We run guide and advertising services in museums, malls and showrooms.
We need a mobile transparent display robot: a 55 inch see-through screen that drives itself to visitors, talks to them and charges itself.

1. Carry upright, in portrait, a transparent OLED panel of 1222 x 699 x 2 mm with a 1210 x 680 mm picture. Cover only its dead border, which is 16 mm wide along one long edge and 6 mm at top and bottom. Hide the two 540 x 30 mm boards on that long edge, and all cables.
2. Visitors look through it from both sides, so show as little frame as possible.
3. At most 650 mm wide, 900 mm long and 2.0 m high; turn on the spot within a 1.0 m circle.
4. At most 130 kg.
5. Drive at 1 m/s on hard indoor floors, and cross 5 degree ramps, including foot and crest, without losing drive.
6. Run 7.5 hours on a charge, with a figure on a clear ground.
7. Use our wall docks, made for 38.4 V packs: 43.2 V, 5 A, through two level bars 90 mm long, one 20 mm above the other, centred 135 mm above the floor, with a 38 kHz infrared beacon. Charge by cable too. Neither inlet may make the other live.
8. Keep all wheels down under a 70 N sideways push at 1.5 m height.
9. The deck must bear a person who steps or sits on it, 750 N.
10. The chassis must also carry 100 kg on a level floor, for later fittings.
11. Find its own way among people, and stop before a stair edge ahead.
12. A stop button on each side cuts the drive while the computers stay on.
13. One person can take out the battery from outside. It stays put on van bumps that throw it up with its own weight.
14. 200 a year. This is a premium product.
15. We are a sheet-metal and light machining shop. We can't pay for moulds in hardened steel, and two fitters build each robot.

**Design reasoning**

**Load cases**

- Ramp: 115 kg x 9.81 x (sin 5° + 0.02 rolling) = 121 N, or 4.2 N m at each of two 140 mm wheels.
- Level start at 0.5 m/s²: 115 x (0.5 + 0.2) = 80 N, or 2.8 N m a wheel.
- Push: 70 N at 1.5 m. Step: 750 N on the deck.
- Energy: about 121 W mean for 7.5 hours is 908 Wh.

**Which way the screen faces**

1. The pane stands along the direction of travel. Set across, the 699 mm panel alone breaks the 650 mm width limit. Edge first, it sits inside a chassis 770 x 572 mm.

2. The drive wheels sit at mid length, with a castor near each corner. With the axle at one end, level with a castor row, the far corner sweeps a circle of about 1.34 m. Central wheels need 0.89 m.

**Keeping drive on a ramp without a swaying screen**

3. The castors are bolted rigidly and the drive wheels are sprung. Sprung castors would let the tall pane sway. Rigid drive wheels would hang in the air at the foot of a ramp: with castor contacts 243 mm ahead and 287 mm behind, the floor lies 243 x tan 5° x 287/530 = 11.5 mm below their line. At the crest it lies as far above. Travel is 18 mm down and 12 mm up.

4. The springs are soft, 2.3 N/mm, fitted 46 mm short of free length: 106 N each, two a side. With the unit's own weight each tyre presses with about 246 N, and about 193 N at the ramp's foot. Climbing there needs a friction of at most 121/386 = 0.31. The castors keep 1128 - 492 = 636 N, which steadies the screen.

5. Each wheel block runs on two 16 mm hardened rods in 70 mm ball bushings. The tyre overhangs the rods by 55 mm. In a plain sleeve with friction 0.2 that overhang would take over a third of the spring force.

6. Hub motors drive directly: 5 N m rated and 13 N m peak, against 4.2 N m. A geared motor would reach inward, where the battery's straps end 6 mm short of the wheel blocks.

7. The castors are 84 mm high and the bottom plate's underside is at 47 mm, so they stand in welded wells.

**Holding a pane by two and a half edges**

8. A full frame spoils the view. A clamp at the foot alone is too weak: 70 N on 4 mm glass, 1114 mm above the clamp, bends it 70 x 1114³ / (3 x 70,000 x 3739) = 123 mm. So a post takes the rear edge, hiding the panel's boards and leads, and an arm grips the rear half of the top.

9. The post is 72 x 54 mm. A welded web closes its 2 mm steel half to a box, with a torsion constant of about 95,000 mm⁴ against about 400 open. Under the push it bends about 3 mm. Its foot bolts lie between two uprights, 60 mm from them across the robot, which keeps the upper plate's lever short.

10. The glass stands on rubber over an aluminium spacer. A steel rail and a clamp bar squeeze foam on both faces from 3 to 2 mm. The spacer sets that squeeze, not the fitter. In the arm, rubber pads keep steel 5.5 mm from the pane's faces, and the ribs pass 4 mm above its top edge.

**A base that carries and stays low**

11. The bottom plate is 8 mm steel, about 21 kg, low down. Six hexagon uprights carry a 5 mm upper plate. Both plates are laser cut, which needs no press tool.

12. The battery is 38.4 V, 25 Ah, 960 Wh, low between the wheels. It slides on plastic strips under two straps, between two padded stops, and leaves through a rear hatch. The board tray slides out above it.

**Covers without moulds**

13. The lower shell bends one way only, so it is rolled from 1.5 mm steel. The deck and front lip curve both ways and are vacuum formed in 3 mm ABS; injection tools are ruled out.

14. The deck is in two halves. One piece would have to pass the 36 mm arm through a 10 mm slot. Each half slides in from its side onto three studs, with one screw at the back.

15. An aluminium bar, 30 x 10 mm, runs under each half. 750 N at the middle of its 305 mm span gives 750 x 305/4 / 500 = 114 MPa, under half of its yield strength.

**Sensing, stopping and charging**

16. A lidar hangs in a recess round the front and sees 255 degrees. A depth camera looks forward and 30 degrees up, and two infrared sensors look down ahead of the front castors.

17. Each stop button opens the contactor's coil circuit, and with a second contact the driver's safe torque off input. The computers are fed separately. The buttons stand on the post, 1 m above the floor; on the lower shell they would sit at only 203 and 253 mm. Inside, each half of the post is about 19 mm deep, but the contacts with their plug take 44 mm, so each button has a housing 50 mm deep.

18. The contact bars are 120 mm long, so docking may be about 15 mm off to either side. They stand 21.5 mm out from the hatch, 3 mm further than the switch knob. On a block 18 mm lower the knob would stand 15 mm behind them and the charging socket 4 mm, and meet the wall first. The antennas are flat and stuck inside the deck's rear band; rods outside it would still reach 16 mm past the bars. Bars and socket each have their own diodes and fuse.

**Cables**

Motor leads leave through the inner axle ends in a free loop that takes the suspension's travel. Screen, camera, microphone and stop button leads run down the post. Grommets line the three round cable holes in the upper plate. Where the stop button leads pass through the sheet of the post and its cover they wear a sleeve, which is not drawn: a lead rubbed bare could bridge a button's contacts.

**Bought**

Hub motors, castors, bushings, battery, servo driver, computers, converters, lidar, cameras, glass, panel, buttons and fan.

**Making**

- Laser and press brake: plates, brackets, post, arm, rail. Rolls: shell, recess wall and neck.
- Mill: wheel blocks, axle caps, charging contacts. Lathe: rods, studs.
- Vacuum former and router: deck halves, lip, stop button housings.

**Assembly**

1. Bolt the castors into the bottom plate's wells.
2. Build each drive unit on its own plate and fix it from below with four M8 screws.
3. Add uprights, battery, driver, sensors and board tray.
4. Lower the shell, then the upper plate with post, arm and rail.
5. Bring in the glass from the left; tighten bottom and arm clamps.
6. Fit computers, deck bearers and loudspeaker; close the post, screw on the stop buttons in their housings, and close the arm.
7. Slide on the deck halves; fit lip and hatch.

For service, the drive units come out downward, and so does the lidar once the lip is off. Battery and tray come out at the back.

**Check against the brief**

1. Panel carried, boards and cables hidden: met. Border only covered: the post hides 16 mm and the arm 6 mm, exactly the dead border. Nothing is left for tolerances, so how closely the pane can be set has to be worked out.
2. Little frame: met; the front edge and half the top are free.
3. Size: met; 574 mm wide over the service screen, 792 mm long over the contact bars, 1776 mm high, 0.89 m circle.
4. Mass: met as drawn, 115 of 130 kg; brakes, floor camera, a larger battery and the second deck bearers must stay within the other 15.
5. Speed: met, 820°/s x 70 mm = 1.0 m/s. Ramp: torque and travel suffice, but at the crest only 0.5 mm of travel is left; that and the grip are to be tested.
6. Running time: 960/121 = 7.9 hours without the brakes and floor camera asked for below, to be tested with them. With everything at its peak it is about 4.
7. Dock and cable: met; the contact bars, 20 mm apart and centred 135 mm up, are the rearmost part of the robot, so nothing else meets the dock or its wall. Each inlet's own diodes keep it dead while the other is live. Reception of the antennas under the ABS deck is to be tested.
8. Push: the castors of each side carry 318 N and, all turned inward, stand 376 mm from the others, which gives 80 N at 1.5 m if front and rear castors are loaded alike. The post at the rear takes load off the front ones, so one may lift sooner: work out each castor's load, and shift weight forward if need be. To be tested, as is the glass's free top corner.
9. Deck load: the bearers hold it; the upper plate under them is to be tested. The deck's outer edge isn't shown to hold: it is 3 mm ABS, up to 144 mm past the bar, on three cleats a side. A second bearer there has to be designed, then tested.
10. 100 kg: starting takes 5.2 N m a wheel, over rated and under peak; castors carry on average about 41 kg of their 80 on a flat floor. Upper plate to be tested.
11. Finding its way: to be tested. Stair edge: missed at full speed. The sensors look 109 mm ahead of the castors' contact, but only 65 mm just after reversing, before the castors have swung round. Stopping from 1 m/s takes about 0.3 m, so, before any reaction time, they suffice only below about 0.45 m/s. Stairs must be marked on the map. A depth camera must watch the floor ahead, past the 0.3 m and the reaction distance; its place and view have to be worked out. Nothing looks down behind, so the controller must let the robot reverse only into its dock, and only over floor that this camera saw before it turned.
12. Stop buttons: met, one on each side of the post, 1 m above the floor, though it looks thicker there. Part of a blow on the left one reaches the panel's border through the foam seal of the post's cover; that is to be tested.
13. Battery: removal met; 10 kg, out after the hatch and one stop. Van bumps: 98 N upward puts up to 49 x 204/4 / 20 = 125 MPa in each strap, and the knock across 0.5 mm of play comes on top; the straps' strength must be settled by sum and by a van test.
14. Volume: suits these processes. Cost: not costed.
15. Tooling: met, with simple forming tools only. Labour: to be tested.

Standing still on a ramp with the supply cut: missed. The motors have no brakes; the driver then shorts their phases, so the robot still creeps. Each must be bought with a brake that closes without current and, with a person on the deck, holds over (115 x 9.81 + 750) x sin 5° x 0.07/2 = 5.7 N m; its fit must be checked, as only 13 mm lie between the hub's flange and the wheel block, and 2 mm at its boss. For brakes and floor camera the battery has just 960/7.5 - 121 = 7 W to spare, and the 121 is an estimate, so it must be sized anew on the measured draw and on what an aged pack still holds.

**Next**

The model that follows has no floor camera, no brakes and no battery sized for them yet.

1. Work out, draw and test these three: all of them hold up its release.
2. Test docking at a wall dock and both stop buttons, and do the other sums, changes and tests named above, also before release.

design.py (build123d, millimetres) builds the pieces and their assembly, and ends with product, the parts list, where each made piece names the folder of its shop programs. Part 1 of 3:

FILE: design.py
"""Mobile transparent display robot: a 55 inch see-through screen on a two-wheel chassis.

The front, with the lidar, is toward -x; the left side, with the service screen, is toward -y.
Frame and covers are drawn about the robot's own origin, on the floor midway between the wheels.
"""

import functools
import math

from build123d import *


def sin(degrees):
    return math.sin(math.radians(degrees))


def cos(degrees):
    return math.cos(math.radians(degrees))


def tan(degrees):
    return math.tan(math.radians(degrees))


def both(*points):
    """Each point on the left side, then on the right."""
    return [(x, side * y) for x, y in points for side in (-1, 1)]


def corners(x, y):
    return both((-x, y), (x, y))


def shifted(centre, points):
    return [(centre[0] + x, centre[1] + y) for x, y in points]


# ---- Standards
CLEAR = {3: 3.4, 4: 4.5, 5: 5.5, 6: 6.6, 8: 9, 10: 10.5}  # clearance holes
SINK = {6: 13.5, 8: 18}  # countersinks for ISO 10642
PITCH = {3: 0.5, 4: 0.7, 5: 0.8, 6: 1, 8: 1.25, 10: 1.5}
CLINCH = {4: (5.4, 7.9, 2), 5: (6.4, 8.7, 2), 6: (8.7, 11, 4)}  # self-clinching nuts: shank, body, height
STANDOFF = {3: 4.2, 4: 7.1}  # self-clinching standoffs: shank
PANEL_THREAD, PANEL_HOLE, PANEL_KEY = 22, 22.5, (3.2, 13)  # IEC 60947 panel controls, M22 x 1, with their keyway
THIN, SHEET, STOUT = 1.5, 2, 4  # sheet gauges, each bent with an inside radius of one thickness
LEAD_IN, BEND_RATIO = 0.5, 3.5  # chamfers; bend radius of a cable in diameters

# ---- Plan and levels
LENGTH, WIDTH, HEIGHT = 770, 572, 1775
FRONT, REAR, SIDE = -LENGTH / 2, LENGTH / 2, WIDTH / 2
CORNER_R, BOW_R, BOW_ANGLE = 85, 1580, 7.5
CORNER_Y = SIDE - CORNER_R
BOW_FLAT = (CORNER_Y - (BOW_R - CORNER_R) * sin(BOW_ANGLE)) / cos(BOW_ANGLE)
CORNER_X = FRONT + BOW_R - (BOW_R - CORNER_R) * cos(BOW_ANGLE) + BOW_FLAT * sin(BOW_ANGLE)
BASE_Z, BASE_T, BASE_INSET = 55, 8, 8  # top of the bottom plate
LEDGE_Z, UPPER_T, UPPER_INSET = 292, 5, 2  # top of the upper plate, which is the ledge of the light groove
SKIRT_Z = BASE_Z + 2 * THIN
UNDER_BASE, UNDER_UPPER = BASE_Z - BASE_T, LEDGE_Z - UPPER_T

# ---- Shell
CEILING_Z = 209  # the recess's upper edge is a square welded corner
BLEND_X, BLEND_R, VEE, VEE_R, VEE_Z = -42, 110, 58, 30, 135  # walls of the lidar recess
CEILING_LAP = 8
HATCH_Y, HATCH_GAP, HATCH_LAP, HATCH_SCREWS = 147, 0.5, 20, (80, 175, 270)  # battery and tray slide out at the back
SHELL_BRACKET, SHELL_BRACKET_X, BRACKET_HOLE = (30, 30, 25), (-150, 280), 18  # width, flange, leg
SKIRT_BRACKETS = [((x, side * SIDE), 90 * side) for x in (-5, 180) for side in (-1, 1)] + [((REAR, y), 0) for y in (-184, 184)]
SCREEN_X, SCREEN_Z, BEZEL, SCREEN_CASE, LCD = 160, 204, (184, 106, 2), (172, 94, 24), (154, 88, 1)
SCREEN_SCREWS, SCREEN_CLAMP_W = (72, 20), 60
FAN_Z, FAN, FAN_T, FAN_HOLES, GUARD_T = 228, 80, 25, 71.5, 1  # 80 mm fan frame
VENT_PITCH, VENT_W, VENT_D = 8, 4, 74
SWITCH_Y, SOCKET_Y, SWITCH_Z, SWITCH_BODY = -90, 90, 235, 36
CHARGE_Z, CHARGE_FLANGE, CHARGE_BOSS, CHARGE_R = 135, (172, 64, 8), (140, 46, 20.5), 6  # brings the bars out past the switch knob
CHARGE_SCREWS = corners(78, 22)
BAR, BAR_PITCH, BAR_SINK, BAR_SCREW = (120, 12, 6), 20, 3.5, 40
SLEEVE, SLEEVE_HOLE = (4.3, 6), 6.3  # brass, through the block: ring terminal and bar are clamped on metal
SLEEVE_L = CHARGE_FLANGE[2] + CHARGE_BOSS[2] - BAR_SINK
RECEIVER_Z, RECEIVER_THREAD, RECEIVER_L = 177.5, 12, 20  # looks back at the dock's beacon; M12 x 1

# ---- Front lip
ABS_T, DRAFT, EDGE_R = 3, 1.5, 5
RIM_Z, FLOOR_Z = 91, 150
FLANK = [(12, RIM_Z), (35, 122), (48, FLOOR_Z)]  # inset and height of each crease
NOSE_X, NOSE_R, NOSE_LEAN, NOSE_BLEND = -366, 480, 30, 10
SCOOP_Y, SCOOP_FLARE, SCOOP_DRAFT, SCOOP_R = 188, 20, 8, 4
LIP_END, LIP_GAP = BLEND_X - 21, 0.4  # the lip meets the shell in a seam
WINDOW_Z, WINDOW, CAMERA_DEPTH, CAMERA_SCREW = 120, (84, 20), 26, 30
LIP_BRACKET, LIP_BOW_ANGLE, LIP_SIDE_X = (30, 25, 28), 4.5, -175  # width, foot, height
CAMERA_BRACKET_W, CAMERA_FOOT_X = 80, -305
LIDAR_X, LIDAR_D, LIDAR_DROP, LIDAR_CASE, LIDAR_SCREWS = -314, 44, 54, (60, 60, 32), corners(24, 24)
LIDAR_PLATE, LIDAR_OPENING, LIDAR_PLATE_SCREWS = (66, 112), (62, 82), corners(20, 49)  # it comes out downward
FLOOR_SENSORS, FLOOR_SENSOR, FLOOR_LENS, FLOOR_SENSOR_EARS = both((-352, 163)), (16, 20, 14), 12, both((0, 15))  # ahead of the front castors

# ---- Groove, lights and deck
GROOVE, NECK_Z = 6, 322
BAND_Z, DECK_Z, CROWN = 311, 386, 6
MOUND_FOOT = [(-368, 70), (-160, 145), (100, 212), (290, 184), (372, 90)]
MOUND_TOP = [(-325, 30), (-160, 56), (100, 76), (250, 64), (325, 44)]
DECK_GAP, SLOT_Y, SLOT_R = 0.3, 5.2, 2
LIGHT_T, LIGHT_H, LED_H = 4, 17, 10
FRONT_LIGHT, REAR_LIGHT = (-250, 136), (248, 150)  # x where it leaves the side, y where it ends
LIGHT_Z = (LEDGE_Z + BAND_Z) / 2
LIGHT_FEED, FEED_D = 12, 7
GRILLE_X, GRILLE_Z, GRILLE_RINGS, GRILLE_D = -214, 356, [(0, 1), (6, 6), (12, 12), (18, 18)], 2.5  # a sixth of the cone lies open
SPEAKER_Y, SPEAKER_D, SPEAKER_SCREW, SPEAKER_BRACKET = 272, 44, 29, (76, 50)
ANTENNA_Y, ANTENNA_Z, ANTENNA = (75, 180), 369, (14, 40, 1)
LOCK_Y, LOCK_Z, LOCK_EAR, LOCK_HOLE = 125, 345, 26, 5
STUDS = both((-285, 214), (10, 214), (275, 214))
STUD_D, STUD_NECK, STUD_HEAD, STUD_GROOVE, STUD_TAP = 22, 8, 5, 2.5, (10, 14)
STUD_LAND, STUD_CONE = 14, 2.5  # shoulder and head are coned, to lead the fork into the groove
MAGNET, MAGNET_Z = (5, 10, 8), 328  # holds the two halves together at the front with about 15 N
CLEAT_Z, CLEAT_W, CLEAT_IN, CLEAT_WEB, CLEAT_OUT = 364, 40, 12, 18, 46
BOND = 0.1  # glue line of the cleats, which are bonded in the trimming nest and set from the outer skin
BEARER, BEARER_X, BEARER_Y, BEARER_PILLARS = (30, 10), (-290, 340), 125, (-270, 35, 320)  # take a step or a sitter
BEARER_Z = DECK_Z - ABS_T - 1 - BEARER[1]

# ---- Screen, post and arm
GLASS_T, GLASS_X, GLASS_Z = 4, (-377, 324), (335, 1730)
PANEL, PANEL_T, PANEL_MARGIN = (699, 1222), 2, (1, 4)  # margin: to the glass's front and top edge
PANEL_X, PANEL_Z = GLASS_X[0] + PANEL_MARGIN[0], GLASS_Z[1] - PANEL_MARGIN[1] - PANEL[1]
SOURCE_BOARD = (30, 540, 4)  # two along the panel's rear edge
SOURCE_X, SOURCE_Z = PANEL_X + PANEL[0] - 1, (PANEL_Z + 40, PANEL_Z + PANEL[1] - 40 - SOURCE_BOARD[1])
GLASS_STOP, GLASS_STOP_Z = (12, 20, 6), (420, 1696)  # the pane's rear edge is set against these
POST_X, POST_Y, POST_RETURN, TAPE_T = (307, 379), 27, 14, 2
POST_CAP_T = 5  # deep enough to take the weld of the arm's top flange
POST_TOP = HEIGHT - POST_CAP_T
POST_VENT_D, POST_VENT_H = 4, 12  # in the web, over the foot
STOP_AT, HOUSING, HOUSING_D, HOUSING_SCREWS = (343, 1000), (60, 92, 50), (58, 52), both((0, 38))  # a stop button on each side of the post
STOP_LEAD_D, STOP_LEAD_Z = 10, 345  # the right button's lead runs down inside the box and leaves it under the deck
JAW_RIGHT, JAW_LEFT = GLASS_T / 2 + TAPE_T, -GLASS_T / 2 - PANEL_T - TAPE_T
COVER_Z, COVER_LAP, COVER_SCREW_Y, SEAL_T = 376, 26, -11, 3
COVER_SCREWS = [430 + 260 * k for k in range(6)]
FOOT_T, FOOT_X, FOOT_Y = 6, (262, 375), 100
FOOT_BOLTS = both((280, 80), (338, 80))
GUSSET_X, GUSSET = (317, 362), (60, 56, 12)
FOOT_Z = LEDGE_Z + FOOT_T
ARM_X, ARM_Y, ARM_Z = -36, 18, (1720, 1772)
ARM_SCREWS, ARM_SCREW_Y, ARM_LAP, ARM_CAP_L = (-21, 125, 270), -6, 20, 26
ARM_START = ARM_X + THIN + 0.2
ARM_PAD = (14, 6)  # one lies flat behind the glass, the other stands on edge before the panel
RIB_X, RIB_T, RIB_Z, RIB_NOTCH, RIB_SCREW_Z, RIB_TAP = (-25, 110, 290), 8, (1734, 1762), (2, 8), (1739, 1757), (8, 11)
ARM_CLAMP_X, ARM_CLAMP_Z = (-33, 300), 1723
LENS_X, LENS_Z, LENS_D, ARM_CAMERA = 68, 1748, 14, (32, 18, 32)
MIC_X, MIC_Y, MIC_PITCH, MIC_PORT, MIC_BOARD = 190, 8.5, 35, 3, (130, 9, 3)
RAIL_X, RAIL_FOOT, RAIL_LEDGE, RAIL_Z = (-325, 255), 46, 27, 386  # the ledges lie under the deck's inner edges
RAIL_SCREWS, RAIL_SCREW_Y = [-305 + 108 * k for k in range(6)], 33
STRIP_T, STRIP_TOP, SQUEEZE = 3, 388, 0.5
CLAMP_Z, CLAMP_HEEL, SPACER_SCREWS, SPACER_TAP = 324, 300, (-250, -35, 180), (10, 13)
GASKET_T, GASKET_FITTED = 3, 2  # closed-cell EPDM
JAW = GLASS_T / 2 + GASKET_FITTED
SPACER_H = GLASS_Z[0] - STRIP_T - LEDGE_Z
ARM_JAW = (SQUEEZE - GLASS_T / 2 - PANEL_T - ARM_PAD[1], GLASS_T / 2 + ARM_PAD[1] - SQUEEZE)

# ---- Frame
UPRIGHTS, UPRIGHT_AF = both((-200, 92), (150, 215), (352, 140)), 19
PILLAR_AF, PILLAR_TAP = 13, (2.25, 3)  # thread and drill, in diameters
TRAY_Z, TRAY_X, TRAY_Y, TRAY_LIP, TRAY_PLAY = 200, (70, 332), 122.5, 14, 1
SLIDE_L, SLIDE_Y, SLIDE_COVER, SLIDE_MOUTH, SLIDE_HOLES = 260, (103, 127), 10.5, 25, [(-94, 110), (94, 110)]  # the tray's rails
TRAY_EAR, TRAY_EAR_Z, TRAY_LOCK = 14, 166, (111, 175)  # ears of tray and rails: reach, lower end, screw
BATTERY, BATTERY_PLAY, STRAP_LINER = (240, 200, 125), 2, (100, 26, 1.5)  # the liners leave the pack 0.5 of play
RUNNER, RUNNER_Y, HANDLE = (480, 12, 1.5), 88, (110, 30, 25)  # the pack slides on two strips as far as the hatch
BATTERY_SOCKETS = {"battery": 55, "battery data": 80}
STRAP_X, STRAP_W, STRAP_FOOT, STRAP_SCREW = 55, 30, 24, 116
BATTERY_PAD, PAD_FITTED, PAD_Z = (100, 20, 6), 4, 10
STOP, STOP_SCREW = (160, 30, 36), (142, 55)  # width, foot, height
HAND_HOLE = (100, 250, 60, 170)  # over the plugs of the tray; its fuses stand just behind the hatch
GROMMETS, GROMMET_D = [*both((60, 82)), (-310, 85)], 60
STOP_X = BATTERY[0] / 2 + PAD_FITTED
BATTERY_Z, STRAP_H = BASE_Z + RUNNER[2], RUNNER[2] + BATTERY[2] + BATTERY_PLAY
TRAY_TOP = TRAY_Z + SHEET
SLIDE_X, SLIDE_Z = TRAY_X[1] - SLIDE_L / 2, TRAY_TOP - TRAY_LIP - SHEET

# ---- Castors
CASTOR_AT = corners(265, 210)
CASTOR_D, CASTOR_W, CASTOR_H, TRAIL = 63, 24, 84, 22
CASTOR_PLATE, CASTOR_HOLES = (70, 70, 3), corners(26, 26)
WELL_D, WELL_SPAN, WELL_W = 116, 128, 76

# ---- Drive: 5.5 inch hub motor; z runs outward along the axle from the middle of the tyre
WHEEL_D, TYRE_W, WHEEL_Y, TREAD_BLOCKS = 140, 40, 205, 24
AXLE_Z = WHEEL_D / 2
HUB_D, HUB_FLANGE, HUB_FACE, HUB_BOSS, HUB_ENDS = 120, 126, 24, 46, (-35, 31)
SHANK_D, FLATS, STATOR = 16, 14, (93, 23)

# ---- Suspension: each side is built on a plate of its own, and comes out downward
# The foot of a 5 degree ramp lies 11.5 under the line of the castors; each tyre still presses on it with 195 N.
DROOP, RISE = 18, 12
ROD_X, ROD_Y, ROD_D, ROD_SPIGOT = 44, 150, 16, 12
ROD_THREAD = 42  # long enough for the nuts to draw the bridge down on the free springs
BLOCK_W, BLOCK_H, CAP_L, CAP_H, CAP_GAP, CAP_SCREWS = 36, 73, 48, 19.5, 0.5, corners(16, 9)
CAP_BORE, BLOCK_TAP, ROD_TAP = (11, 6.5), (14, 18), (22, 28)
BUSH_D, BUSH_L, BUSH_LIP, SEAT_WASHER = 28, 70, 20, (17, 30, 3)  # LM16LUU in an H7 bore, under an M16 washer
ROD_SET = 0.3  # one rod of each pair floats in its hole until it is tightened to suit the block
WASHER, BUFFER, BUFFER_STUD, BRIDGE_W = (30, 3), (30, 50), 20, 30
# 2.3 N/mm and 106 N as fitted: each tyre bears 250 N, and 640 N stay on the castors, which keep the screen upright.
SPRING_D, SPRING_WIRE, SPRING_COILS, SPRING_FREE = 24, 2.2, 10, 105
DRIVE_PLATE, DRIVE_SCREWS = (-100, 100, 120, 260), [(x, y) for x in (-88, 88) for y in (140, 245)]
WHEEL_GAP, LEAD_NOTCH = 6, (12, 106)
ARCH, ARCH_FOOT, ARCH_SCREW = (160, 54, 103), 20, 92  # keeps what the tyre throws out of the bay
UNDER_DRIVE = UNDER_BASE - BASE_T
BLOCK_Z = UNDER_BASE + WASHER[1] + DROOP
SPRING_Z = BLOCK_Z + BLOCK_H + SEAT_WASHER[2]
BRIDGE_Z = BLOCK_Z + BLOCK_H + RISE + BUFFER[1]
SHANK_Z = (ROD_Y - BLOCK_W / 2 - WHEEL_Y, ROD_Y + BLOCK_W / 2 - WHEEL_Y)

# ---- Cased units: place, case, screws, sockets
EAR, EAR_T, SOCKET = 12, 3, (10, 14, 8)
END_FED = ("navigator", "player", "scaler")  # sockets in the end faces, with room for a straight plug; the others have them on the lid
UNITS = {
    "driver": ((-205, 0, BASE_Z), (97, 126, 31), (-35, 35),
               {"left motor": (38, -48), "left encoder": (38, -22), "right encoder": (38, 22), "right motor": (38, 48), "power": (-38, -20), "bus": (-38, 0), "enable": (-38, 20)}),
    "contactor": ((185, -55, TRAY_TOP), (60, 40, 30), (0,), {"coil": (-21, 0), "in": (21, 5), "out": (0, -5)}),
    "12 V": ((185, 50, TRAY_TOP), (66, 96, 30), (0,), {"out": (-24, 25), "in": (24, -22)}),
    "24 V": ((112, 0, TRAY_TOP), (70, 110, 30), (0,), {"in": (25, -15), "out": (-25, -30), "remote": (-25, 30)}),
    "navigator": ((-122, 120, LEDGE_Z), (130, 110, 36), (-42, 42),
                  {"lidar": (-1, -40), "camera": (-1, -20), "bus": (-1, 20), "power": (-1, 40),
                   "network": (1, -40), "screen": (1, -20), "battery": (1, 0), "aerial 1": (1, 20), "aerial 2": (1, 40)}),
    "player": ((-118, -122, LEDGE_Z), (140, 110, 30), (-55, 55),
               {"speaker": (-1, -40), "aerial 1": (-1, -20), "aerial 2": (-1, 20), "power": (-1, 40),
                "microphone": (1, -40), "camera": (1, -20), "touch": (1, 0), "video": (1, 20), "network": (1, 40)}),
    "scaler": ((175, -122, LEDGE_Z), (160, 110, 24), (-65, 65), {"power": (-1, -25), "video": (-1, 20), "panel 1": (1, 15), "panel 2": (1, -20)}),
}

# ---- Circuit boards: place, size, plugs
BOARD_T, BOARD_MARGIN, TRAY_STANDOFF, PLATE_STANDOFF = 1.6, 5, 8, 12
BOARDS = {
    "power": ((274, 0, TRAY_Z + TRAY_STANDOFF), (100, 200),
              {"battery": (-12, 40), "switch in": (-12, 14.5), "switch out": (-12, 4.5), "contactor in": (-12, -50), "contactor out": (-12, -60), "motors": (-12, -80),
               "24 V": (36, 28), "12 V": (22, 28), "plus": (-18, 58.5), "minus": (-18, 63.5), "socket": (-18, 82), "signals": (-26, -95)}),
    "control": ((-140, 225, UNDER_UPPER + PLATE_STANDOFF), (200, 70),
                {"floor 1": (-82, -27), "floor 2": (-68, -27), "enable": (-54, -27), "stop left": (-38, -27), "stop right": (-20, -27), "coil": (12, -27),
                 "signals": (30, -27), "navigator": (50, -27), "player": (66, -27), "supply": (82, -27),
                 "light 1": (-82, 27), "light 2": (-68, 27), "light 3": (-54, 27), "light 4": (-40, 27), "fan": (-22, 27), "beacon": (14, 27), "display": (30, 27)}),
}

UP, DOWN, AHEAD, ASTERN, LEFT, RIGHT = (0, 0, 1), (0, 0, -1), (-1, 0, 0), (1, 0, 0), (0, -1, 0), (0, 1, 0)
ON_FLOOR = (Align.CENTER, Align.CENTER, Align.MIN)
HANGING = (Align.CENTER, Align.CENTER, Align.MAX)


# ======== Places that several pieces share
def aim(point, way):
    """A place at point whose z axis points that way."""
    return Plane(origin=point, z_dir=way).location


def level(z):
    return Plane.XY.offset(z)


def at_level(z, points):
    return [(x, y, z) for x, y in points]


def unit_screws(name):
    place, case, rows, _ = UNITS[name]
    return shifted(place, both(*[(x, (case[1] + EAR) / 2) for x in rows]))


def socket_face(name, socket):
    """In the unit's own coordinates: at (x, y) on its lid, or at y in its front (-1) or rear (1) end."""
    _, (length, _, height), _, sockets = UNITS[name]
    x, y = sockets[socket]
    if name in END_FED:
        return Plane(origin=(x * length / 2, y, (height + EAR_T) / 2), x_dir=UP, z_dir=(x, 0, 0))
    return Plane(origin=(x, y, height))


def board_screws(name):
    """At the corners, and in the middle of the long sides."""
    x, y = (size / 2 - BOARD_MARGIN for size in BOARDS[name][1])
    return corners(x, y) + (both((0, y)) if x > y else [(-x, 0), (x, 0)])


def band_inset(z):
    return (z - BAND_Z) * tan(DRAFT)


def rear_band(y, z):
    return Plane(origin=(REAR - band_inset(z), y, z), x_dir=(-sin(DRAFT), 0, cos(DRAFT)), z_dir=(cos(DRAFT), 0, sin(DRAFT)))


def rear_wall(y, z):
    return Plane(origin=(REAR, y, z), x_dir=RIGHT, z_dir=ASTERN)


def side_wall(x, side, z):
    return Plane(origin=(x, side * SIDE, z), x_dir=(-side, 0, 0), z_dir=(0, side, 0))


RODS = corners(ROD_X, ROD_Y)
LOCATING_ROD, FLOATING_ROD = (-ROD_X, ROD_Y), (ROD_X, ROD_Y)
DRIVE_PLATE_SCREWS, ARCH_SCREWS = both(*DRIVE_SCREWS), corners(ARCH_SCREW, WHEEL_Y)
FLOOR_SENSOR_SCREWS = [at for centre in FLOOR_SENSORS for at in shifted(centre, FLOOR_SENSOR_EARS)]
PILLARS = both(*shifted((SLIDE_X, 0), SLIDE_HOLES))
TRAY_LOCKS = [(side * TRAY_LOCK[0], TRAY_LOCK[1]) for side in (-1, 1)]
DECK_PILLARS = both(*[(x, BEARER_Y) for x in BEARER_PILLARS])
ARM_CLAMP_SCREWS = [(x, z) for x in RIB_X for z in RIB_SCREW_Z]
STRAP_SCREWS = corners(STRAP_X, STRAP_SCREW) + corners(*STOP_SCREW)
HATCH_SCREW_AT = [(side * (HATCH_Y - HATCH_LAP / 2), z) for side in (-1, 1) for z in HATCH_SCREWS]
TRAY_SCREWS = [at for name in ("contactor", "12 V", "24 V") for at in unit_screws(name)]
BOARD_POSTS = {name: shifted(BOARDS[name][0], board_screws(name)) for name in BOARDS}
UPPER_UNIT_SCREWS = [at for name in END_FED for at in unit_screws(name)]
SPEAKER_FOOT_SCREWS = [(GRILLE_X + x, -SPEAKER_Y + 36) for x in (-SPEAKER_SCREW, SPEAKER_SCREW)]
CAMERA_FOOT_SCREWS = both((CAMERA_FOOT_X, CAMERA_SCREW))
BASE_UNIT_SCREWS = unit_screws("driver") + CAMERA_FOOT_SCREWS + FLOOR_SENSOR_SCREWS + ARCH_SCREWS
BAR_SCREWS = corners(BAR_SCREW, BAR_PITCH / 2)
FAN_SCREWS = corners(FAN_HOLES / 2, FAN_HOLES / 2)
GRILLE = [(r * cos(360 * k / count), r * sin(360 * k / count)) for r, count in GRILLE_RINGS for k in range(count)]
GRILLE_PLANE = Plane(origin=(GRILLE_X, -SIDE + band_inset(GRILLE_Z), GRILLE_Z), x_dir=ASTERN, z_dir=(0, -cos(DRAFT), sin(DRAFT)))
# Shell and lip brackets: each place lies on the outer wall, with x pointing outward.
SKIRT_PLACES = [Location((x, y, BASE_Z), (0, 0, turn)) for (x, y), turn in SKIRT_BRACKETS]
LIP_PLACES = [Location((LIP_SIDE_X, side * SIDE, BASE_Z), (0, 0, 90 * side)) for side in (-1, 1)] + [
    Location((FRONT + BOW_R * (1 - cos(LIP_BOW_ANGLE)), side * BOW_R * sin(LIP_BOW_ANGLE), BASE_Z), (0, 0, 180 - side * LIP_BOW_ANGLE)) for side in (-1, 1)]
SKIRT_SCREWS = [tuple((place * Pos(-BRACKET_HOLE, 0, 0)).position)[:2] for place in SKIRT_PLACES + LIP_PLACES]
SHELL_BRACKET_PLACES = [Location((x, side * SIDE, UNDER_UPPER), (0, 0, 90 * side)) for x in SHELL_BRACKET_X for side in (-1, 1)]
SHELL_TOP_SCREWS = both(*[(x, SIDE - BRACKET_HOLE) for x in SHELL_BRACKET_X])
WINDOW_PLANE = Plane(origin=(NOSE_X + (WINDOW_Z - RIM_Z) * tan(NOSE_LEAN), 0, WINDOW_Z), x_dir=LEFT, z_dir=(-cos(NOSE_LEAN), 0, sin(NOSE_LEAN)))
CAMERA_FACE = WINDOW_PLANE.offset(-1.5)
LIGHT_FEEDS = both((FRONT_LIGHT[0] - LIGHT_FEED, SIDE - GROOVE), (REAR_LIGHT[0] + LIGHT_FEED, SIDE - GROOVE))


# ======== Sketches that several pieces share
def plan(inset):
    """The chassis seen from above: a bowed front and four round corners."""
    with BuildSketch() as outline:
        with BuildLine():
            bow = CenterArc((FRONT + BOW_R, 0), BOW_R - inset, 180 - BOW_ANGLE, 2 * BOW_ANGLE)
            nose = CenterArc((CORNER_X, CORNER_Y), CORNER_R - inset, 90, 90 - BOW_ANGLE)
            tail = CenterArc((REAR - CORNER_R, CORNER_Y), CORNER_R - inset, 0, 90)
            mirror([nose, tail, Line(nose @ 1, bow @ 0), Line(tail @ 1, nose @ 0)], Plane.XZ)
            Line((REAR - inset, -CORNER_Y), tail @ 0)
        make_face()
    return outline.sketch


def wedge(inset):
    """All that lies behind the walls of the lidar recess, up to where they have blended into the sides."""
    with BuildSketch() as outline:
        with BuildLine():
            blend = CenterArc((BLEND_X, SIDE - BLEND_R), BLEND_R - inset, 90, VEE)
            end = blend @ 1
            Polyline(end, (end.X - end.Y / tan(VEE), 0), (end.X, -end.Y))
            mirror(blend, Plane.XZ)
            Line(blend @ 0, (BLEND_X, inset - SIDE))
        make_face()
        fillet(outline.vertices().sort_by(Axis.X)[0], VEE_R - inset)
    return outline.sketch


def span(x0, x1, y0, y1, radius=0):
    """A rectangle between limits."""
    with BuildSketch() as outline:
        with Locations(((x0 + x1) / 2, (y0 + y1) / 2)):
            Rectangle(abs(x1 - x0), abs(y1 - y0))
        if radius:
            fillet(outline.vertices(), radius)
    return outline.sketch


def bent(points, t):
    """The section of bent sheet that lies to the left of a line through points."""
    line = [Vector(p) for p in points]
    normals = [Vector(a.Y - b.Y, b.X - a.X).normalized() for a, b in zip(line, line[1:])]
    turns = list(zip([normals[0], *normals], [*normals, normals[-1]]))
    other = [p + (a + b) * (t / (1 + a.dot(b))) for p, (a, b) in zip(line, turns)]
    with BuildSketch() as section:
        with BuildLine():
            Polyline(*line, *reversed(other), close=True)
        make_face()
        for p, q, (a, b) in list(zip(line, other, turns))[1:-1]:
            outer, inner = (p, q) if a.cross(b).Z > 0 else (q, p)
            fillet(section.vertices().sort_by_distance(inner)[0], t)
            fillet(section.vertices().sort_by_distance(outer)[0], 2 * t)
    return section.sketch


def turned(points):
    """Half the section of a round piece about z, from (diameter, z) points."""
    with BuildSketch(Plane.XZ) as section:
        with BuildLine():
            Polyline(*[(d / 2, z) for d, z in points], close=True)
        make_face()
    return section.sketch


def bores(points, d):
    with BuildSketch() as holes:
        with Locations(*points):
            Circle(d / 2)
    return holes.sketch


def tapped(d, depth, drilled, z=0, way=-1):
    """Half the section of a blind tapped hole from z along way, with the point of its drill."""
    core = round(d - PITCH[d], 1)
    return turned([(0, z), (d, z), (d, z + way * depth), (core, z + way * depth), (core, z + way * drilled), (0, z + way * (drilled + core / 2 / tan(70)))])


def tapped_hole(d, depth, drilled, way=-1):
    with BuildPart() as hole:
        revolve(tapped(d, depth, drilled, way=way), Axis.Z)
    return hole.part


# ======== Frame
def make_bottom_plate():
    x, outer = WHEEL_D / 2 + WHEEL_GAP, WHEEL_Y + HUB_ENDS[1] + WHEEL_GAP
    with BuildPart() as plate:
        with BuildSketch(level(UNDER_BASE)):
            add(plan(BASE_INSET))
            add(bores(CASTOR_AT, WELL_D), mode=Mode.SUBTRACT)
            for side in (-1, 1):
                with BuildSketch(mode=Mode.SUBTRACT) as opening:
                    add(span(-x, x, side * (ROD_Y - BLOCK_W / 2 - 3), side * outer))
                    add(span(-LEAD_NOTCH[0], LEAD_NOTCH[0], side * LEAD_NOTCH[1], side * ROD_Y))
                    fillet(opening.vertices(), 5)
            add(bores(FLOOR_SENSORS, FLOOR_LENS + 2), mode=Mode.SUBTRACT)
            add(bores(DRIVE_PLATE_SCREWS, 8), mode=Mode.SUBTRACT)
            add(bores(PILLARS, CLEAR[6]), mode=Mode.SUBTRACT)
            add(bores(SKIRT_SCREWS, CLEAR[5]), mode=Mode.SUBTRACT)
            add(bores(STRAP_SCREWS, 6), mode=Mode.SUBTRACT)
            add(bores(BASE_UNIT_SCREWS, 4), mode=Mode.SUBTRACT)
        extrude(amount=BASE_T)
        with Locations(*[aim(at, DOWN) for at in at_level(UNDER_BASE, UPRIGHTS)]):
            CounterSinkHole(CLEAR[8] / 2, SINK[8] / 2, counter_sink_angle=90)
    return plate.part


def make_castor_well():
    x, top = WELL_SPAN / 2 + STOUT, CASTOR_H - BASE_Z + STOUT
    with BuildPart() as well:
        extrude(Plane.XZ * bent([(x, 0), (x, top), (-x, top), (-x, 0)], STOUT), WELL_W / 2, both=True)
        with Locations(*at_level(top, CASTOR_HOLES)):
            Hole(CLINCH[6][0] / 2)
    return well.part


def hex_pillar(across, length, d):
    with BuildPart() as pillar:
        with BuildSketch():
            RegularPolygon(across / 2, 6, major_radius=False)
        extrude(amount=length)
        revolve(tapped(d, PILLAR_TAP[0] * d, PILLAR_TAP[1] * d, 0, 1), Axis.Z, mode=Mode.SUBTRACT)
        revolve(tapped(d, PILLAR_TAP[0] * d, PILLAR_TAP[1] * d, length, -1), Axis.Z, mode=Mode.SUBTRACT)
    return pillar.part


def make_upright():
    return hex_pillar(UPRIGHT_AF, UNDER_UPPER - BASE_Z, 8)


def make_tray_pillar():
    return hex_pillar(PILLAR_AF, SLIDE_Z - BASE_Z, 6)


def make_tray_rail():
    """A channel for one lip of the tray, open on top at its ends, where the tray is laid in. It serves either side."""
    (inner, outer), top, end = SLIDE_Y, TRAY_TOP + TRAY_PLAY + SHEET, SLIDE_L / 2
    bed, body = SLIDE_Z + SHEET, end - TRAY_EAR
    with BuildPart() as rail:
        extrude(Plane.YZ * bent([(inner, SLIDE_Z), (outer, SLIDE_Z), (outer, top), (outer - SLIDE_COVER, top)], SHEET), body, both=True)
        with BuildSketch(Plane.XZ):
            for way in (-1, 1):
                add(span(way * (body - SLIDE_MOUTH), way * end, top - 3 * SHEET, top))
        extrude(amount=-outer, mode=Mode.SUBTRACT)
        ears = bent([(end, TRAY_EAR_Z), (end, bed), (-end, bed), (-end, TRAY_EAR_Z)], SHEET)
        extrude(Plane.XZ.offset(-inner) * ears, inner - outer + 2 * SHEET)
        extrude(level(SLIDE_Z) * bores(SLIDE_HOLES, CLEAR[6]), SHEET, mode=Mode.SUBTRACT)
        extrude(Plane.YZ * bores([TRAY_LOCK], CLINCH[4][0]), end, both=True, mode=Mode.SUBTRACT)
    return rail.part


def make_upper_plate():
    with BuildPart() as plate:
        with BuildSketch(level(UNDER_UPPER)):
            add(plan(UPPER_INSET))
            add(bores(GROMMETS, GROMMET_D), mode=Mode.SUBTRACT)
            add(span(*HAND_HOLE, 20), mode=Mode.SUBTRACT)
            add(bores(UPRIGHTS + FOOT_BOLTS, CLEAR[8]), mode=Mode.SUBTRACT)
            add(bores(DECK_PILLARS, CLEAR[6]), mode=Mode.SUBTRACT)
            add(bores([(x, 0) for x in SPACER_SCREWS], CLEAR[4]), mode=Mode.SUBTRACT)
            add(bores(BOARD_POSTS["control"], STANDOFF[3]), mode=Mode.SUBTRACT)
            add(bores(STUDS + SHELL_TOP_SCREWS, CLEAR[5]), mode=Mode.SUBTRACT)
            add(bores([(x, RAIL_SCREW_Y) for x in RAIL_SCREWS], 5), mode=Mode.SUBTRACT)
            add(bores(UPPER_UNIT_SCREWS + SPEAKER_FOOT_SCREWS, 4), mode=Mode.SUBTRACT)
        extrude(amount=UPPER_T)
    return plate.part


def make_neck():
    """The back wall of the light groove, open where the post stands, with an ear for each deck screw."""
    with BuildPart() as neck:
        with BuildSketch(level(LEDGE_Z)) as ring:
            add(plan(GROOVE))
            add(plan(GROOVE + SHEET), mode=Mode.SUBTRACT)
            add(span(0, REAR, -POST_Y - 1, POST_Y + 1), mode=Mode.SUBTRACT)
        extrude(amount=NECK_Z - LEDGE_Z)
        for y in (-LOCK_Y, LOCK_Y):
            with BuildSketch(Plane.YZ.offset(REAR - GROOVE)) as ear:
                add(span(y - LOCK_EAR / 2, y + LOCK_EAR / 2, NECK_Z, LOCK_Z + LOCK_EAR / 2))
                fillet(ear.vertices().group_by(Axis.Y)[-1], 6)
                add(bores([(y, LOCK_Z)], STANDOFF[4]), mode=Mode.SUBTRACT)
            extrude(amount=-SHEET)
        with Locations(*[aim(at, (0, at[1], 0)) for at in at_level(LIGHT_Z, LIGHT_FEEDS)]):
            Hole(FEED_D / 2, 2 * SHEET)
    return neck.part


def make_battery_stop():
    """One at each end squeezes the battery between two pads; with the rear one off, it slides out under its straps."""
    width, foot, height = STOP
    with BuildPart() as stop:
        extrude(Plane.XZ * bent([(STOP_X, height), (STOP_X, 0), (STOP_X + foot, 0)], SHEET), width / 2, both=True)
        extrude(bores(both(STOP_SCREW), CLEAR[6]), SHEET, mode=Mode.SUBTRACT)
    return stop.part


def make_battery_pad():
    return flat_strip(*BATTERY_PAD)


def make_strap_liner():
    with BuildPart() as liner:
        Box(*STRAP_LINER, align=ON_FLOOR)
    return liner.part


def make_battery_runner():
    return flat_strip(*RUNNER)


def make_battery_strap():
    x, top = BATTERY[1] / 2 + BATTERY_PLAY, STRAP_H
    with BuildPart() as strap:
        extrude(Plane.XZ * bent([(-x - STRAP_FOOT, 0), (-x, 0), (-x, top), (x, top), (x, 0), (x + STRAP_FOOT, 0)], SHEET), STRAP_W / 2, both=True)
        with Locations((-STRAP_SCREW, 0, SHEET), (STRAP_SCREW, 0, SHEET)):
            Hole(CLEAR[6] / 2)
    return strap.part


def make_board_tray():
    """Slides on its side lips, whose noses are bevelled; the rear lip is its grip, and is screwed to the ears of the rails."""
    (front, rear), low, nose = TRAY_X, TRAY_TOP - TRAY_LIP, TRAY_LIP / 2
    with BuildPart() as tray:
        section = bent([(TRAY_Y, low), (TRAY_Y, TRAY_TOP), (-TRAY_Y, TRAY_TOP), (-TRAY_Y, low)], SHEET)
        extrude(Plane.YZ.offset(front) * section, rear - TRAY_EAR - front)
        with BuildSketch(Plane.XZ):
            Polygon((front, low), (front + 2 * nose, low), (front, low + nose), align=None)
        extrude(amount=TRAY_Y, both=True, mode=Mode.SUBTRACT)
        grip = bent([(rear + SHEET, TRAY_EAR_Z), (rear + SHEET, TRAY_TOP), (rear - TRAY_EAR, TRAY_TOP)], SHEET)
        extrude(Plane.XZ * grip, TRAY_Y - 2 * SHEET, both=True)
        with BuildSketch(Plane.YZ.offset(rear)):
            add(span(-SLIDE_Y[0], SLIDE_Y[0], BASE_Z, low, 3))  # the battery passes under it
            add(bores(TRAY_LOCKS, CLEAR[4]))
        with BuildSketch(level(TRAY_Z)):
            add(bores(TRAY_SCREWS, CLINCH[4][0]))
            add(bores(BOARD_POSTS["power"], STANDOFF[3]))
        extrude(amount=SHEET, mode=Mode.SUBTRACT)
    return tray.part


def bare_board(name):
    with BuildPart() as board:
        with BuildSketch():
            RectangleRounded(*BOARDS[name][1], 3)
            add(bores(board_screws(name), 3.2), mode=Mode.SUBTRACT)
        extrude(amount=BOARD_T)
    return board.part


def make_power_board():
    return bare_board("power")


def make_control_board():
    return bare_board("control")


# ======== Hub motor: a sealed unit, bought with its tyre
def make_stator():
    """The fixed part: the axle, with two flats for its clamp. The leads come out of its end."""
    c, (d, width) = LEAD_IN, STATOR
    with BuildPart() as stator:
        revolve(turned([(0, SHANK_Z[0]), (SHANK_D - 2 * c, SHANK_Z[0]), (SHANK_D, SHANK_Z[0] + c), (SHANK_D, -width / 2), (d, -width / 2),
                        (d, width / 2), (SHANK_D, width / 2), (SHANK_D, HUB_FACE), (0, HUB_FACE)]), Axis.Z)
        with BuildSketch(level(SHANK_Z[0])):
            for side in (-1, 1):
                add(span(-SHANK_D, SHANK_D, side * FLATS / 2, side * SHANK_D))
        extrude(amount=BLOCK_W, mode=Mode.SUBTRACT)
    return stator.part


def make_hub():
    (inner, outer), edge, bore, room, half = HUB_ENDS, TYRE_W / 2, SHANK_D + 0.06, STATOR[0] + 1, STATOR[1] / 2 + 0.1
    with BuildPart() as hub:
        revolve(turned([(bore, inner), (HUB_BOSS, inner), (HUB_BOSS, -HUB_FACE), (HUB_FLANGE, -HUB_FACE), (HUB_FLANGE, -edge), (HUB_D, -edge),
                        (HUB_D, edge), (HUB_FLANGE, edge), (HUB_FLANGE, HUB_FACE), (HUB_BOSS + 10, HUB_FACE), (HUB_BOSS - 6, outer), (0, outer),
                        (0, HUB_FACE + 1), (bore, HUB_FACE + 1), (bore, half), (room, half), (room, -half), (bore, -half)]), Axis.Z)
    return hub.part


def ring(bore, outside, z0, z1, broken=0.0):
    """A bought ring with its four edges broken."""
    with BuildPart() as piece:
        with BuildSketch(level(z0)):
            Circle(outside / 2)
            Circle(bore / 2, mode=Mode.SUBTRACT)
        extrude(amount=z1 - z0)
        if broken:
            chamfer(piece.edges().filter_by(GeomType.CIRCLE), broken)
    return piece.part


def make_tyre():
    with BuildPart() as tyre:
        add(ring(HUB_D, WHEEL_D, -TYRE_W / 2, TYRE_W / 2))
        fillet(tyre.edges().filter_by(GeomType.CIRCLE).group_by(SortBy.RADIUS)[-1], 5)
        for side in (-1, 1):
            with BuildSketch(level(side * 6)):
                with PolarLocations(WHEEL_D / 2, TREAD_BLOCKS, start_angle=(2 + side) * 90 / TREAD_BLOCKS):
                    Rectangle(6, 4)
            extrude(amount=side * TYRE_W / 2, mode=Mode.SUBTRACT)
    return tyre.part


# ======== Suspension
def make_drive_plate():
    """Screwed under the bottom plate; it carries the two rods, and the wheel and the axle's cap pass through it."""
    x = WHEEL_D / 2 + WHEEL_GAP
    with BuildPart() as plate:
        with BuildSketch(level(UNDER_DRIVE)):
            add(span(*DRIVE_PLATE, 8))
            with BuildSketch(mode=Mode.SUBTRACT) as opening:
                add(span(-x, x, WHEEL_Y + HUB_ENDS[0] - 2, WHEEL_Y + HUB_ENDS[1] + WHEEL_GAP))
                add(span(-CAP_L / 2 - 3, CAP_L / 2 + 3, ROD_Y - BLOCK_W / 2 - 3, WHEEL_Y))
                fillet(opening.vertices(), 5)
            add(bores([LOCATING_ROD], ROD_SPIGOT), mode=Mode.SUBTRACT)
            add(bores([FLOATING_ROD], ROD_SPIGOT + ROD_SET), mode=Mode.SUBTRACT)
        extrude(amount=BASE_T)
        with Locations(*[aim(at, DOWN) for at in at_level(UNDER_DRIVE, DRIVE_SCREWS)]):
            CounterSinkHole(CLEAR[8] / 2, SINK[8] / 2, counter_sink_angle=90)
    return plate.part


def make_wheel_arch():
    x, width, top = ARCH[0] / 2, *ARCH[1:]
    with BuildPart() as arch:
        extrude(Plane.XZ * bent([(-x - ARCH_FOOT, 0), (-x, 0), (-x, top), (x, top), (x, 0), (x + ARCH_FOOT, 0)], THIN), width / 2, both=True)
        with Locations((-ARCH_SCREW, 0, THIN), (ARCH_SCREW, 0, THIN)):
            Hole(CLEAR[4] / 2)
    return arch.part


def make_wheel_block():
    with BuildPart() as block:
        with BuildSketch():
            SlotCenterToCenter(2 * ROD_X, BLOCK_W)
        extrude(amount=BLOCK_H)
        with Locations((-ROD_X, 0, BLOCK_H), (ROD_X, 0, BLOCK_H)):
            CounterBoreHole(BUSH_LIP / 2, BUSH_D / 2, BUSH_L)
        chamfer(block.faces().sort_by(Axis.Z)[-1].edges(), LEAD_IN)
        Box(SHANK_D + 0.1, BLOCK_W, AXLE_Z + FLATS / 2 - BLOCK_Z, align=ON_FLOOR, mode=Mode.SUBTRACT)
        with Locations(*CAP_SCREWS):
            add(tapped_hole(6, *BLOCK_TAP, way=1), mode=Mode.SUBTRACT)
    return block.part


def make_axle_cap():
    """Stands clear of the block, so that its screws, tightened to 10 N m, squeeze the axle's flats."""
    with BuildPart() as cap:
        with BuildSketch():
            RectangleRounded(CAP_L, BLOCK_W, 4)
        extrude(amount=-CAP_H)
        Box(SHANK_D + 0.1, BLOCK_W, BLOCK_Z - CAP_GAP - AXLE_Z + FLATS / 2, align=HANGING, mode=Mode.SUBTRACT)
        with Locations(*[aim(at, DOWN) for at in at_level(-CAP_H, CAP_SCREWS)]):
            CounterBoreHole(CLEAR[6] / 2, CAP_BORE[0] / 2, CAP_BORE[1])
    return cap.part


def make_bush():
    """A long linear ball bushing with a seal at each end; it rolls freely under the wheel's overhang."""
    return ring(ROD_D + 0.04, BUSH_D - 0.01, -BUSH_L, 0, LEAD_IN)


def make_guide_rod():
    c, shoulder, low, spigot = LEAD_IN, BRIDGE_Z - UNDER_BASE, 0.5 - BASE_T, ROD_SPIGOT - 0.03
    with BuildPart() as rod:
        revolve(turned([(0, low), (spigot - 2 * c, low), (spigot, low + c), (spigot, 0), (ROD_D, 0), (ROD_D, shoulder - c), (ROD_D - 2 * c, shoulder),
                        (10, shoulder), (10, shoulder + ROD_THREAD - 1), (8, shoulder + ROD_THREAD), (0, shoulder + ROD_THREAD)]), Axis.Z)
        revolve(tapped(8, *ROD_TAP, low, 1), Axis.Z, mode=Mode.SUBTRACT)
    return rod.part


def make_rod_bridge():
    with BuildPart() as bridge:
        with BuildSketch():
            SlotCenterToCenter(2 * ROD_X, BRIDGE_W)
            add(bores([(-ROD_X, 0), (ROD_X, 0)], CLEAR[10]), mode=Mode.SUBTRACT)
            Circle(CLEAR[8] / 2, mode=Mode.SUBTRACT)
        extrude(amount=BASE_T)
    return bridge.part


def make_spring():
    return ring(SPRING_D - 2 * SPRING_WIRE, SPRING_D, 0, BRIDGE_Z - SPRING_Z)


def make_droop_washer():
    return ring(ROD_D + 0.5, WASHER[0], 0, WASHER[1])


def make_buffer():
    with BuildPart() as buffer:
        Cylinder(BUFFER[0] / 2, BUFFER[1], align=HANGING)
        fillet(buffer.edges().sort_by(Axis.Z)[0], 5)
        Cylinder(4, BUFFER_STUD, align=ON_FLOOR)
    return buffer.part


# ======== Castor: z from the floor, on the swivel axis
def make_castor_plate():
    with BuildPart() as plate:
        with BuildSketch(level(CASTOR_H)):
            RectangleRounded(*CASTOR_PLATE[:2], 6)
            add(bores(CASTOR_HOLES, CLEAR[6]), mode=Mode.SUBTRACT)
        extrude(amount=-CASTOR_PLATE[2])
        top = CASTOR_H - CASTOR_PLATE[2]
        revolve(turned([(0, top), (52, top), (52, top - 6), (12, top - 6), (12, top - 12.1), (24, top - 12.1), (24, top - 15), (0, top - 15)]), Axis.Z)
    return plate.part


def make_castor_fork():
    top, inside, axle = CASTOR_H - CASTOR_PLATE[2] - 6, CASTOR_W / 2 + 1, CASTOR_D / 2
    with BuildPart() as fork:
        add(ring(12.1, 56, top - 6, top))
        for side in (-1, 1):
            with BuildSketch(Plane.XZ.offset(side * inside)):
                Polygon((-22, top - 6), (TRAIL - 8, axle - 6), (TRAIL + 9, axle - 4), (23, top - 6), align=None)
                with Locations((TRAIL, axle)):
                    Circle(10)
            extrude(amount=side * 2.5)
        with Locations(aim((TRAIL, 0, axle), RIGHT)):
            Cylinder(4, 2 * inside + 2)
            with Locations((0, 0, inside + 3.5), (0, 0, -inside - 3.5)):
                Cylinder(6, 2)
    return fork.part


def make_castor_wheel():
    with BuildPart() as wheel:
        half, hub = CASTOR_W / 2, CASTOR_W / 2 + 0.9
        revolve(turned([(8.1, -hub), (18, -hub), (20, 4 - half), (44, 4 - half), (46, -half), (CASTOR_D, -half),
                        (CASTOR_D, half), (46, half), (44, half - 4), (20, half - 4), (18, hub), (8.1, hub)]), Axis.Z)
        fillet(wheel.edges().filter_by(GeomType.CIRCLE).group_by(SortBy.RADIUS)[-1], 4)
    return wheel.part


# ======== Lower shell
def make_shell():
    """One rolled strip, open at the back, and cut away under the front band for the lidar recess."""
    with BuildPart() as shell:
        with BuildSketch(level(SKIRT_Z)):
            add(plan(0))
            add(plan(THIN), mode=Mode.SUBTRACT)
            add(span(REAR - 5, REAR, -HATCH_Y - HATCH_GAP, HATCH_Y + HATCH_GAP), mode=Mode.SUBTRACT)
        extrude(amount=LEDGE_Z - SKIRT_Z)
        extrude(level(0) * span(FRONT - 1, BLEND_X, -WIDTH, WIDTH), CEILING_Z + THIN, mode=Mode.SUBTRACT)
        with BuildSketch(side_wall(SCREEN_X, -1, SCREEN_Z)):
            RectangleRounded(SCREEN_CASE[0] + 1, SCREEN_CASE[1] + 1, 3)
        extrude(amount=-THIN, mode=Mode.SUBTRACT)
    return shell.part


def make_recess_wall():
    """A rolled strip, butt-welded to the shell at both ends and ground flush."""
    with BuildPart() as wall:
        with BuildSketch(level(SKIRT_Z)):
            add(wedge(0))
            add(wedge(THIN), mode=Mode.SUBTRACT)
        extrude(amount=CEILING_Z - SKIRT_Z)
        step = BLEND_X - BLEND_R * sin(VEE) - 10 * cos(VEE)
        for side in (-1, 1):  # behind the lip it steps up over the wheel driver
            start = (step, side * (SIDE - BLEND_R * (1 - cos(VEE)) - 10 * sin(VEE)), 0)
            with Locations(Location(start, (0, 0, side * (VEE - 180)))):
                Box(SIDE + 30, 40, VEE_Z, align=(Align.MIN, Align.CENTER, Align.MIN), mode=Mode.SUBTRACT)
    return wall.part


def make_rear_hatch():
    with BuildPart() as hatch:
        extrude(rear_wall(0, 0) * span(-HATCH_Y, HATCH_Y, SKIRT_Z, LEDGE_Z, 2), -THIN)
        with BuildSketch(rear_wall(0, 0)):
            add(bores(HATCH_SCREW_AT, CLEAR[4]))
        with BuildSketch(rear_wall(SWITCH_Y, SWITCH_Z)):
            Circle(PANEL_HOLE / 2)
            Rectangle(*PANEL_KEY, align=(Align.CENTER, Align.MIN))
        with BuildSketch(rear_wall(SOCKET_Y, SWITCH_Z)):
            Circle(PANEL_HOLE / 2)
        with BuildSketch(rear_wall(0, RECEIVER_Z)):
            Circle(RECEIVER_THREAD / 2 + 0.15)
        with BuildSketch(rear_wall(0, CHARGE_Z)):
            RectangleRounded(CHARGE_BOSS[0] + 0.6, CHARGE_BOSS[1] + 0.6, CHARGE_R)
            add(bores(CHARGE_SCREWS, CLEAR[4]))
        with BuildSketch(rear_wall(0, FAN_Z)):
            add(bores(FAN_SCREWS, CLEAR[4]))
            for row in range(-4, 5):
                with Locations((0, row * VENT_PITCH)):
                    SlotOverall(round(math.sqrt(VENT_D**2 - (2 * row * VENT_PITCH) ** 2)), VENT_W)
        extrude(amount=-THIN, mode=Mode.SUBTRACT)
    return hatch.part


def make_hatch_strip():
    """Spot-welded behind each end of the shell, so that the hatch lies flush."""
    low, high = HATCH_SCREWS[0] - 15, HATCH_SCREWS[-1] + 15
    with BuildPart() as strip:
        with BuildSketch():
            add(span(-HATCH_LAP, HATCH_LAP, low, high, 3))
            add(bores([(-HATCH_LAP / 2, z) for z in HATCH_SCREWS], CLINCH[4][0]), mode=Mode.SUBTRACT)
        extrude(amount=THIN / 2, both=True)
    return strip.part


def make_shell_bracket():
    """Spot-welded inside the shell, and screwed under the upper plate or, upside down, on the bottom plate."""
    width, flange, leg = SHELL_BRACKET
    with BuildPart() as bracket:
        extrude(Plane.XZ * bent([(-THIN, -leg), (-THIN, 0), (-flange, 0)], SHEET), width / 2, both=True)
        extrude(bores([(-BRACKET_HOLE, 0)], CLINCH[5][0]), -SHEET, mode=Mode.SUBTRACT)
    return bracket.part

def make_lidar_plate():
    with BuildPart() as plate:
        with BuildSketch():
            RectangleRounded(*LIDAR_PLATE, 5)
            Circle(LIDAR_D / 2 + 0.5, mode=Mode.SUBTRACT)
            add(bores(LIDAR_SCREWS + LIDAR_PLATE_SCREWS, CLEAR[4]), mode=Mode.SUBTRACT)
        extrude(amount=-THIN)
    return plate.part


def make_recess_ceiling():
    with BuildPart() as ceiling:
        with BuildSketch(level(CEILING_Z)):
            add(plan(0))
            add(span(BLEND_X - 1, REAR, -WIDTH, WIDTH), mode=Mode.SUBTRACT)
            add(wedge(CEILING_LAP), mode=Mode.SUBTRACT)
            add(span(BLEND_X - 2, 0, CEILING_LAP - SIDE + 1, SIDE - CEILING_LAP - 1), mode=Mode.SUBTRACT)
            with Locations((LIDAR_X, 0)):
                RectangleRounded(*LIDAR_OPENING, 3, mode=Mode.SUBTRACT)
            add(bores(shifted((LIDAR_X, 0), LIDAR_PLATE_SCREWS), CLINCH[4][0]), mode=Mode.SUBTRACT)
        extrude(amount=THIN)
    return ceiling.part


def make_screen_clamp():
    """Screwed to the back of the service screen; the edge of its leg bears on the inside of the wall."""
    x, back = SCREEN_CASE[0] / 2 + 4, -SCREEN_CASE[2] - THIN
    with BuildPart() as clamp:
        extrude(Plane.XZ * bent([(SCREEN_SCREWS[0] - 10, back), (x, back), (x, -THIN)], THIN), SCREEN_CLAMP_W / 2, both=True)
        with Locations(*at_level(back + THIN, both(SCREEN_SCREWS))):
            Hole(CLEAR[4] / 2)
    return clamp.part


def make_charge_block():
    with BuildPart() as block:
        with BuildSketch():
            RectangleRounded(*CHARGE_FLANGE[:2], CHARGE_R)
        extrude(amount=-CHARGE_FLANGE[2])
        with BuildSketch():
            RectangleRounded(*CHARGE_BOSS[:2], CHARGE_R)
        extrude(amount=CHARGE_BOSS[2])
        with BuildSketch(level(CHARGE_BOSS[2])):
            with Locations(*both((0, BAR_PITCH / 2))):
                SlotOverall(BAR[0] + 0.2, BAR[1] + 0.2)
        extrude(amount=-BAR_SINK, mode=Mode.SUBTRACT)
        with Locations(*CHARGE_SCREWS):
            Hole(2)
        with Locations(*BAR_SCREWS):
            Hole(SLEEVE_HOLE / 2)
    return block.part


def make_charge_bar():
    with BuildPart() as bar:
        with BuildSketch():
            SlotOverall(*BAR[:2])
        extrude(amount=BAR[2])
        chamfer(bar.faces().sort_by(Axis.Z)[-1].edges(), 1)
        with Locations((-BAR_SCREW, 0, BAR[2]), (BAR_SCREW, 0, BAR[2])):
            Hole(2)
    return bar.part


# ======== Front lip
@functools.cache
def lip_form(wall=0):
    """The lip as a solid, less wall: a low rim, two creased flanks, and a scoop that leaves a buttress at each corner."""
    rim = (RIM_Z - SKIRT_Z) * tan(DRAFT)
    line = [Vector(-rim, RIM_Z - 2 * (RIM_Z - SKIRT_Z)), Vector(rim, RIM_Z), *map(Vector, FLANK), Vector(SIDE, FLOOR_Z)]
    normals = [Vector(b.Y - a.Y, a.X - b.X).normalized() for a, b in zip(line, line[1:])]
    creases = [p + (a + b) * (wall / (1 + a.dot(b))) for p, a, b in zip(line[1:], normals, normals[1:])]
    foot = Vector(wall / cos(DRAFT) - 10 * tan(DRAFT), SKIRT_Z - 10)
    rise, ledge = FLOOR_Z - RIM_Z + 10, RIM_Z - wall
    with BuildPart() as form:
        for low, high in ((foot, creases[0]), creases[1:3], creases[2:4]):
            extrude(level(low.Y) * plan(low.X), high.Y - low.Y, taper=math.degrees(math.atan2(high.X - low.X, high.Y - low.Y)))
        for z in (ledge, FLOOR_Z - wall):
            faces = form.faces().filter_by(Axis.Z).filter_by_position(Axis.Z, z - 0.1, z + 0.1)
            fillet(faces[0].outer_wire().edges(), EDGE_R - wall)
        shelf = form.faces().filter_by(Axis.Z).filter_by_position(Axis.Z, ledge - 0.1, ledge + 0.1)[0]
        fillet(shelf.inner_wires()[0].edges(), SCOOP_R + wall)
        with BuildPart(mode=Mode.SUBTRACT) as scoop:
            y = SCOOP_Y + wall * (1 / cos(SCOOP_DRAFT) - tan(SCOOP_DRAFT)) / cos(SCOOP_FLARE)
            mouth = [(NOSE_X - 30, y + 30 * tan(SCOOP_FLARE)), (NOSE_X + 120, y - 120 * tan(SCOOP_FLARE))]
            with BuildSketch(level(ledge)):
                Polygon(*[(x, -y) for x, y in mouth], *reversed(mouth), align=None)
            extrude(amount=rise, taper=-SCOOP_DRAFT)
            radius = NOSE_R - wall * (1 / cos(NOSE_LEAN) - tan(NOSE_LEAN))
            crest = radius - (FLOOR_Z - RIM_Z) * tan(NOSE_LEAN)
            with BuildSketch(Plane.XZ, mode=Mode.PRIVATE) as nose:
                Polygon((0, ledge - 5), (-radius - 30, ledge - 5), (-radius - 30, ledge), (-radius, ledge), (-crest, FLOOR_Z - wall), (0, FLOOR_Z - wall), align=None)
                fillet(nose.vertices().sort_by_distance((-radius, ledge))[0], NOSE_BLEND + wall)
                fillet(nose.vertices().sort_by_distance((-crest, FLOOR_Z - wall))[0], NOSE_BLEND - wall)
            revolve(Pos(NOSE_X + NOSE_R, 0) * nose.sketch, Axis((NOSE_X + NOSE_R, 0, 0), UP), mode=Mode.SUBTRACT)
            flanks = scoop.faces().sort_by(Axis.Y)
            roots = (flanks[0].edges() + flanks[-1].edges()).filter_by_position(Axis.X, NOSE_X - 20, NOSE_X + 110).filter_by_position(Axis.Z, 0, FLOOR_Z + 1)
            fillet(roots, SCOOP_R + wall)
    return form.part


def make_front_lip():
    with BuildPart() as lip:
        add(lip_form())
        add(lip_form(ABS_T), mode=Mode.SUBTRACT)
        extrude(level(SKIRT_Z) * span(FRONT - 5, LIP_END, -WIDTH, WIDTH), FLOOR_Z, mode=Mode.INTERSECT)
        extrude(wedge(-LIP_GAP), CEILING_Z, mode=Mode.SUBTRACT)
        with BuildSketch(WINDOW_PLANE):
            SlotOverall(WINDOW[0] + 1, WINDOW[1] + 1)
        extrude(amount=10, both=True, mode=Mode.SUBTRACT)
    return lip.part


def make_lip_bracket():
    """Its leg leans with the rim that it is bonded to."""
    width, foot, height = LIP_BRACKET
    x = -ABS_T - 0.1 + (SKIRT_Z - BASE_Z) * tan(DRAFT)
    with BuildPart() as bracket:
        extrude(Plane.XZ * bent([(x - foot, 0), (x, 0), (x - height * tan(DRAFT), height)], THIN), width / 2, both=True)
        with Locations((-BRACKET_HOLE, 0, THIN)):
            Hole(CLINCH[5][0] / 2)
    return bracket.part


def make_camera_bracket():
    back = CAMERA_FACE.offset(-CAMERA_DEPTH).origin
    top = Vector(back.X, back.Z) + Vector(sin(NOSE_LEAN), cos(NOSE_LEAN)) * 10
    knee = (top.X - (top.Y - BASE_Z - 24) * tan(NOSE_LEAN), BASE_Z + 24)
    with BuildPart() as bracket:
        extrude(Plane.XZ * bent([top, knee, (knee[0], BASE_Z), (CAMERA_FOOT_X + 10, BASE_Z)], SHEET), CAMERA_BRACKET_W / 2, both=True)
        extrude(CAMERA_FACE.offset(-CAMERA_DEPTH) * bores([(-CAMERA_SCREW, 0), (CAMERA_SCREW, 0)], CLEAR[4]), -SHEET, mode=Mode.SUBTRACT)
        extrude(level(BASE_Z) * bores(CAMERA_FOOT_SCREWS, CLEAR[4]), SHEET, mode=Mode.SUBTRACT)
    return bracket.part


# ======== Deck and lights
def mound(points):
    with BuildSketch() as outline:
        with BuildLine():
            left, right = (Spline(*[(x, side * y) for x, y in points]) for side in (-1, 1))
            Line(left @ 0, right @ 0)
            Line(left @ 1, right @ 1)
        make_face()
    return outline.sketch


@functools.cache
def deck_form(wall=0):
    """Both deck halves as a solid, less wall: the drafted band, and a low mound that rises to a flat strip."""
    with BuildPart() as form:
        extrude(level(BAND_Z - 10) * plan(wall + band_inset(BAND_Z - 10)), DECK_Z - wall - BAND_Z + 10, taper=DRAFT)
        fillet(form.faces().sort_by(Axis.Z)[-1].edges(), EDGE_R - wall)
        halfway = [((a + c) / 2, (b + d) / 2) for (a, b), (c, d) in zip(MOUND_FOOT, MOUND_TOP)]
        loft([level(DECK_Z - wall + share * CROWN) * mound(points) for share, points in ((0, MOUND_FOOT), (0.7, halfway), (1, MOUND_TOP))])
    return form.part
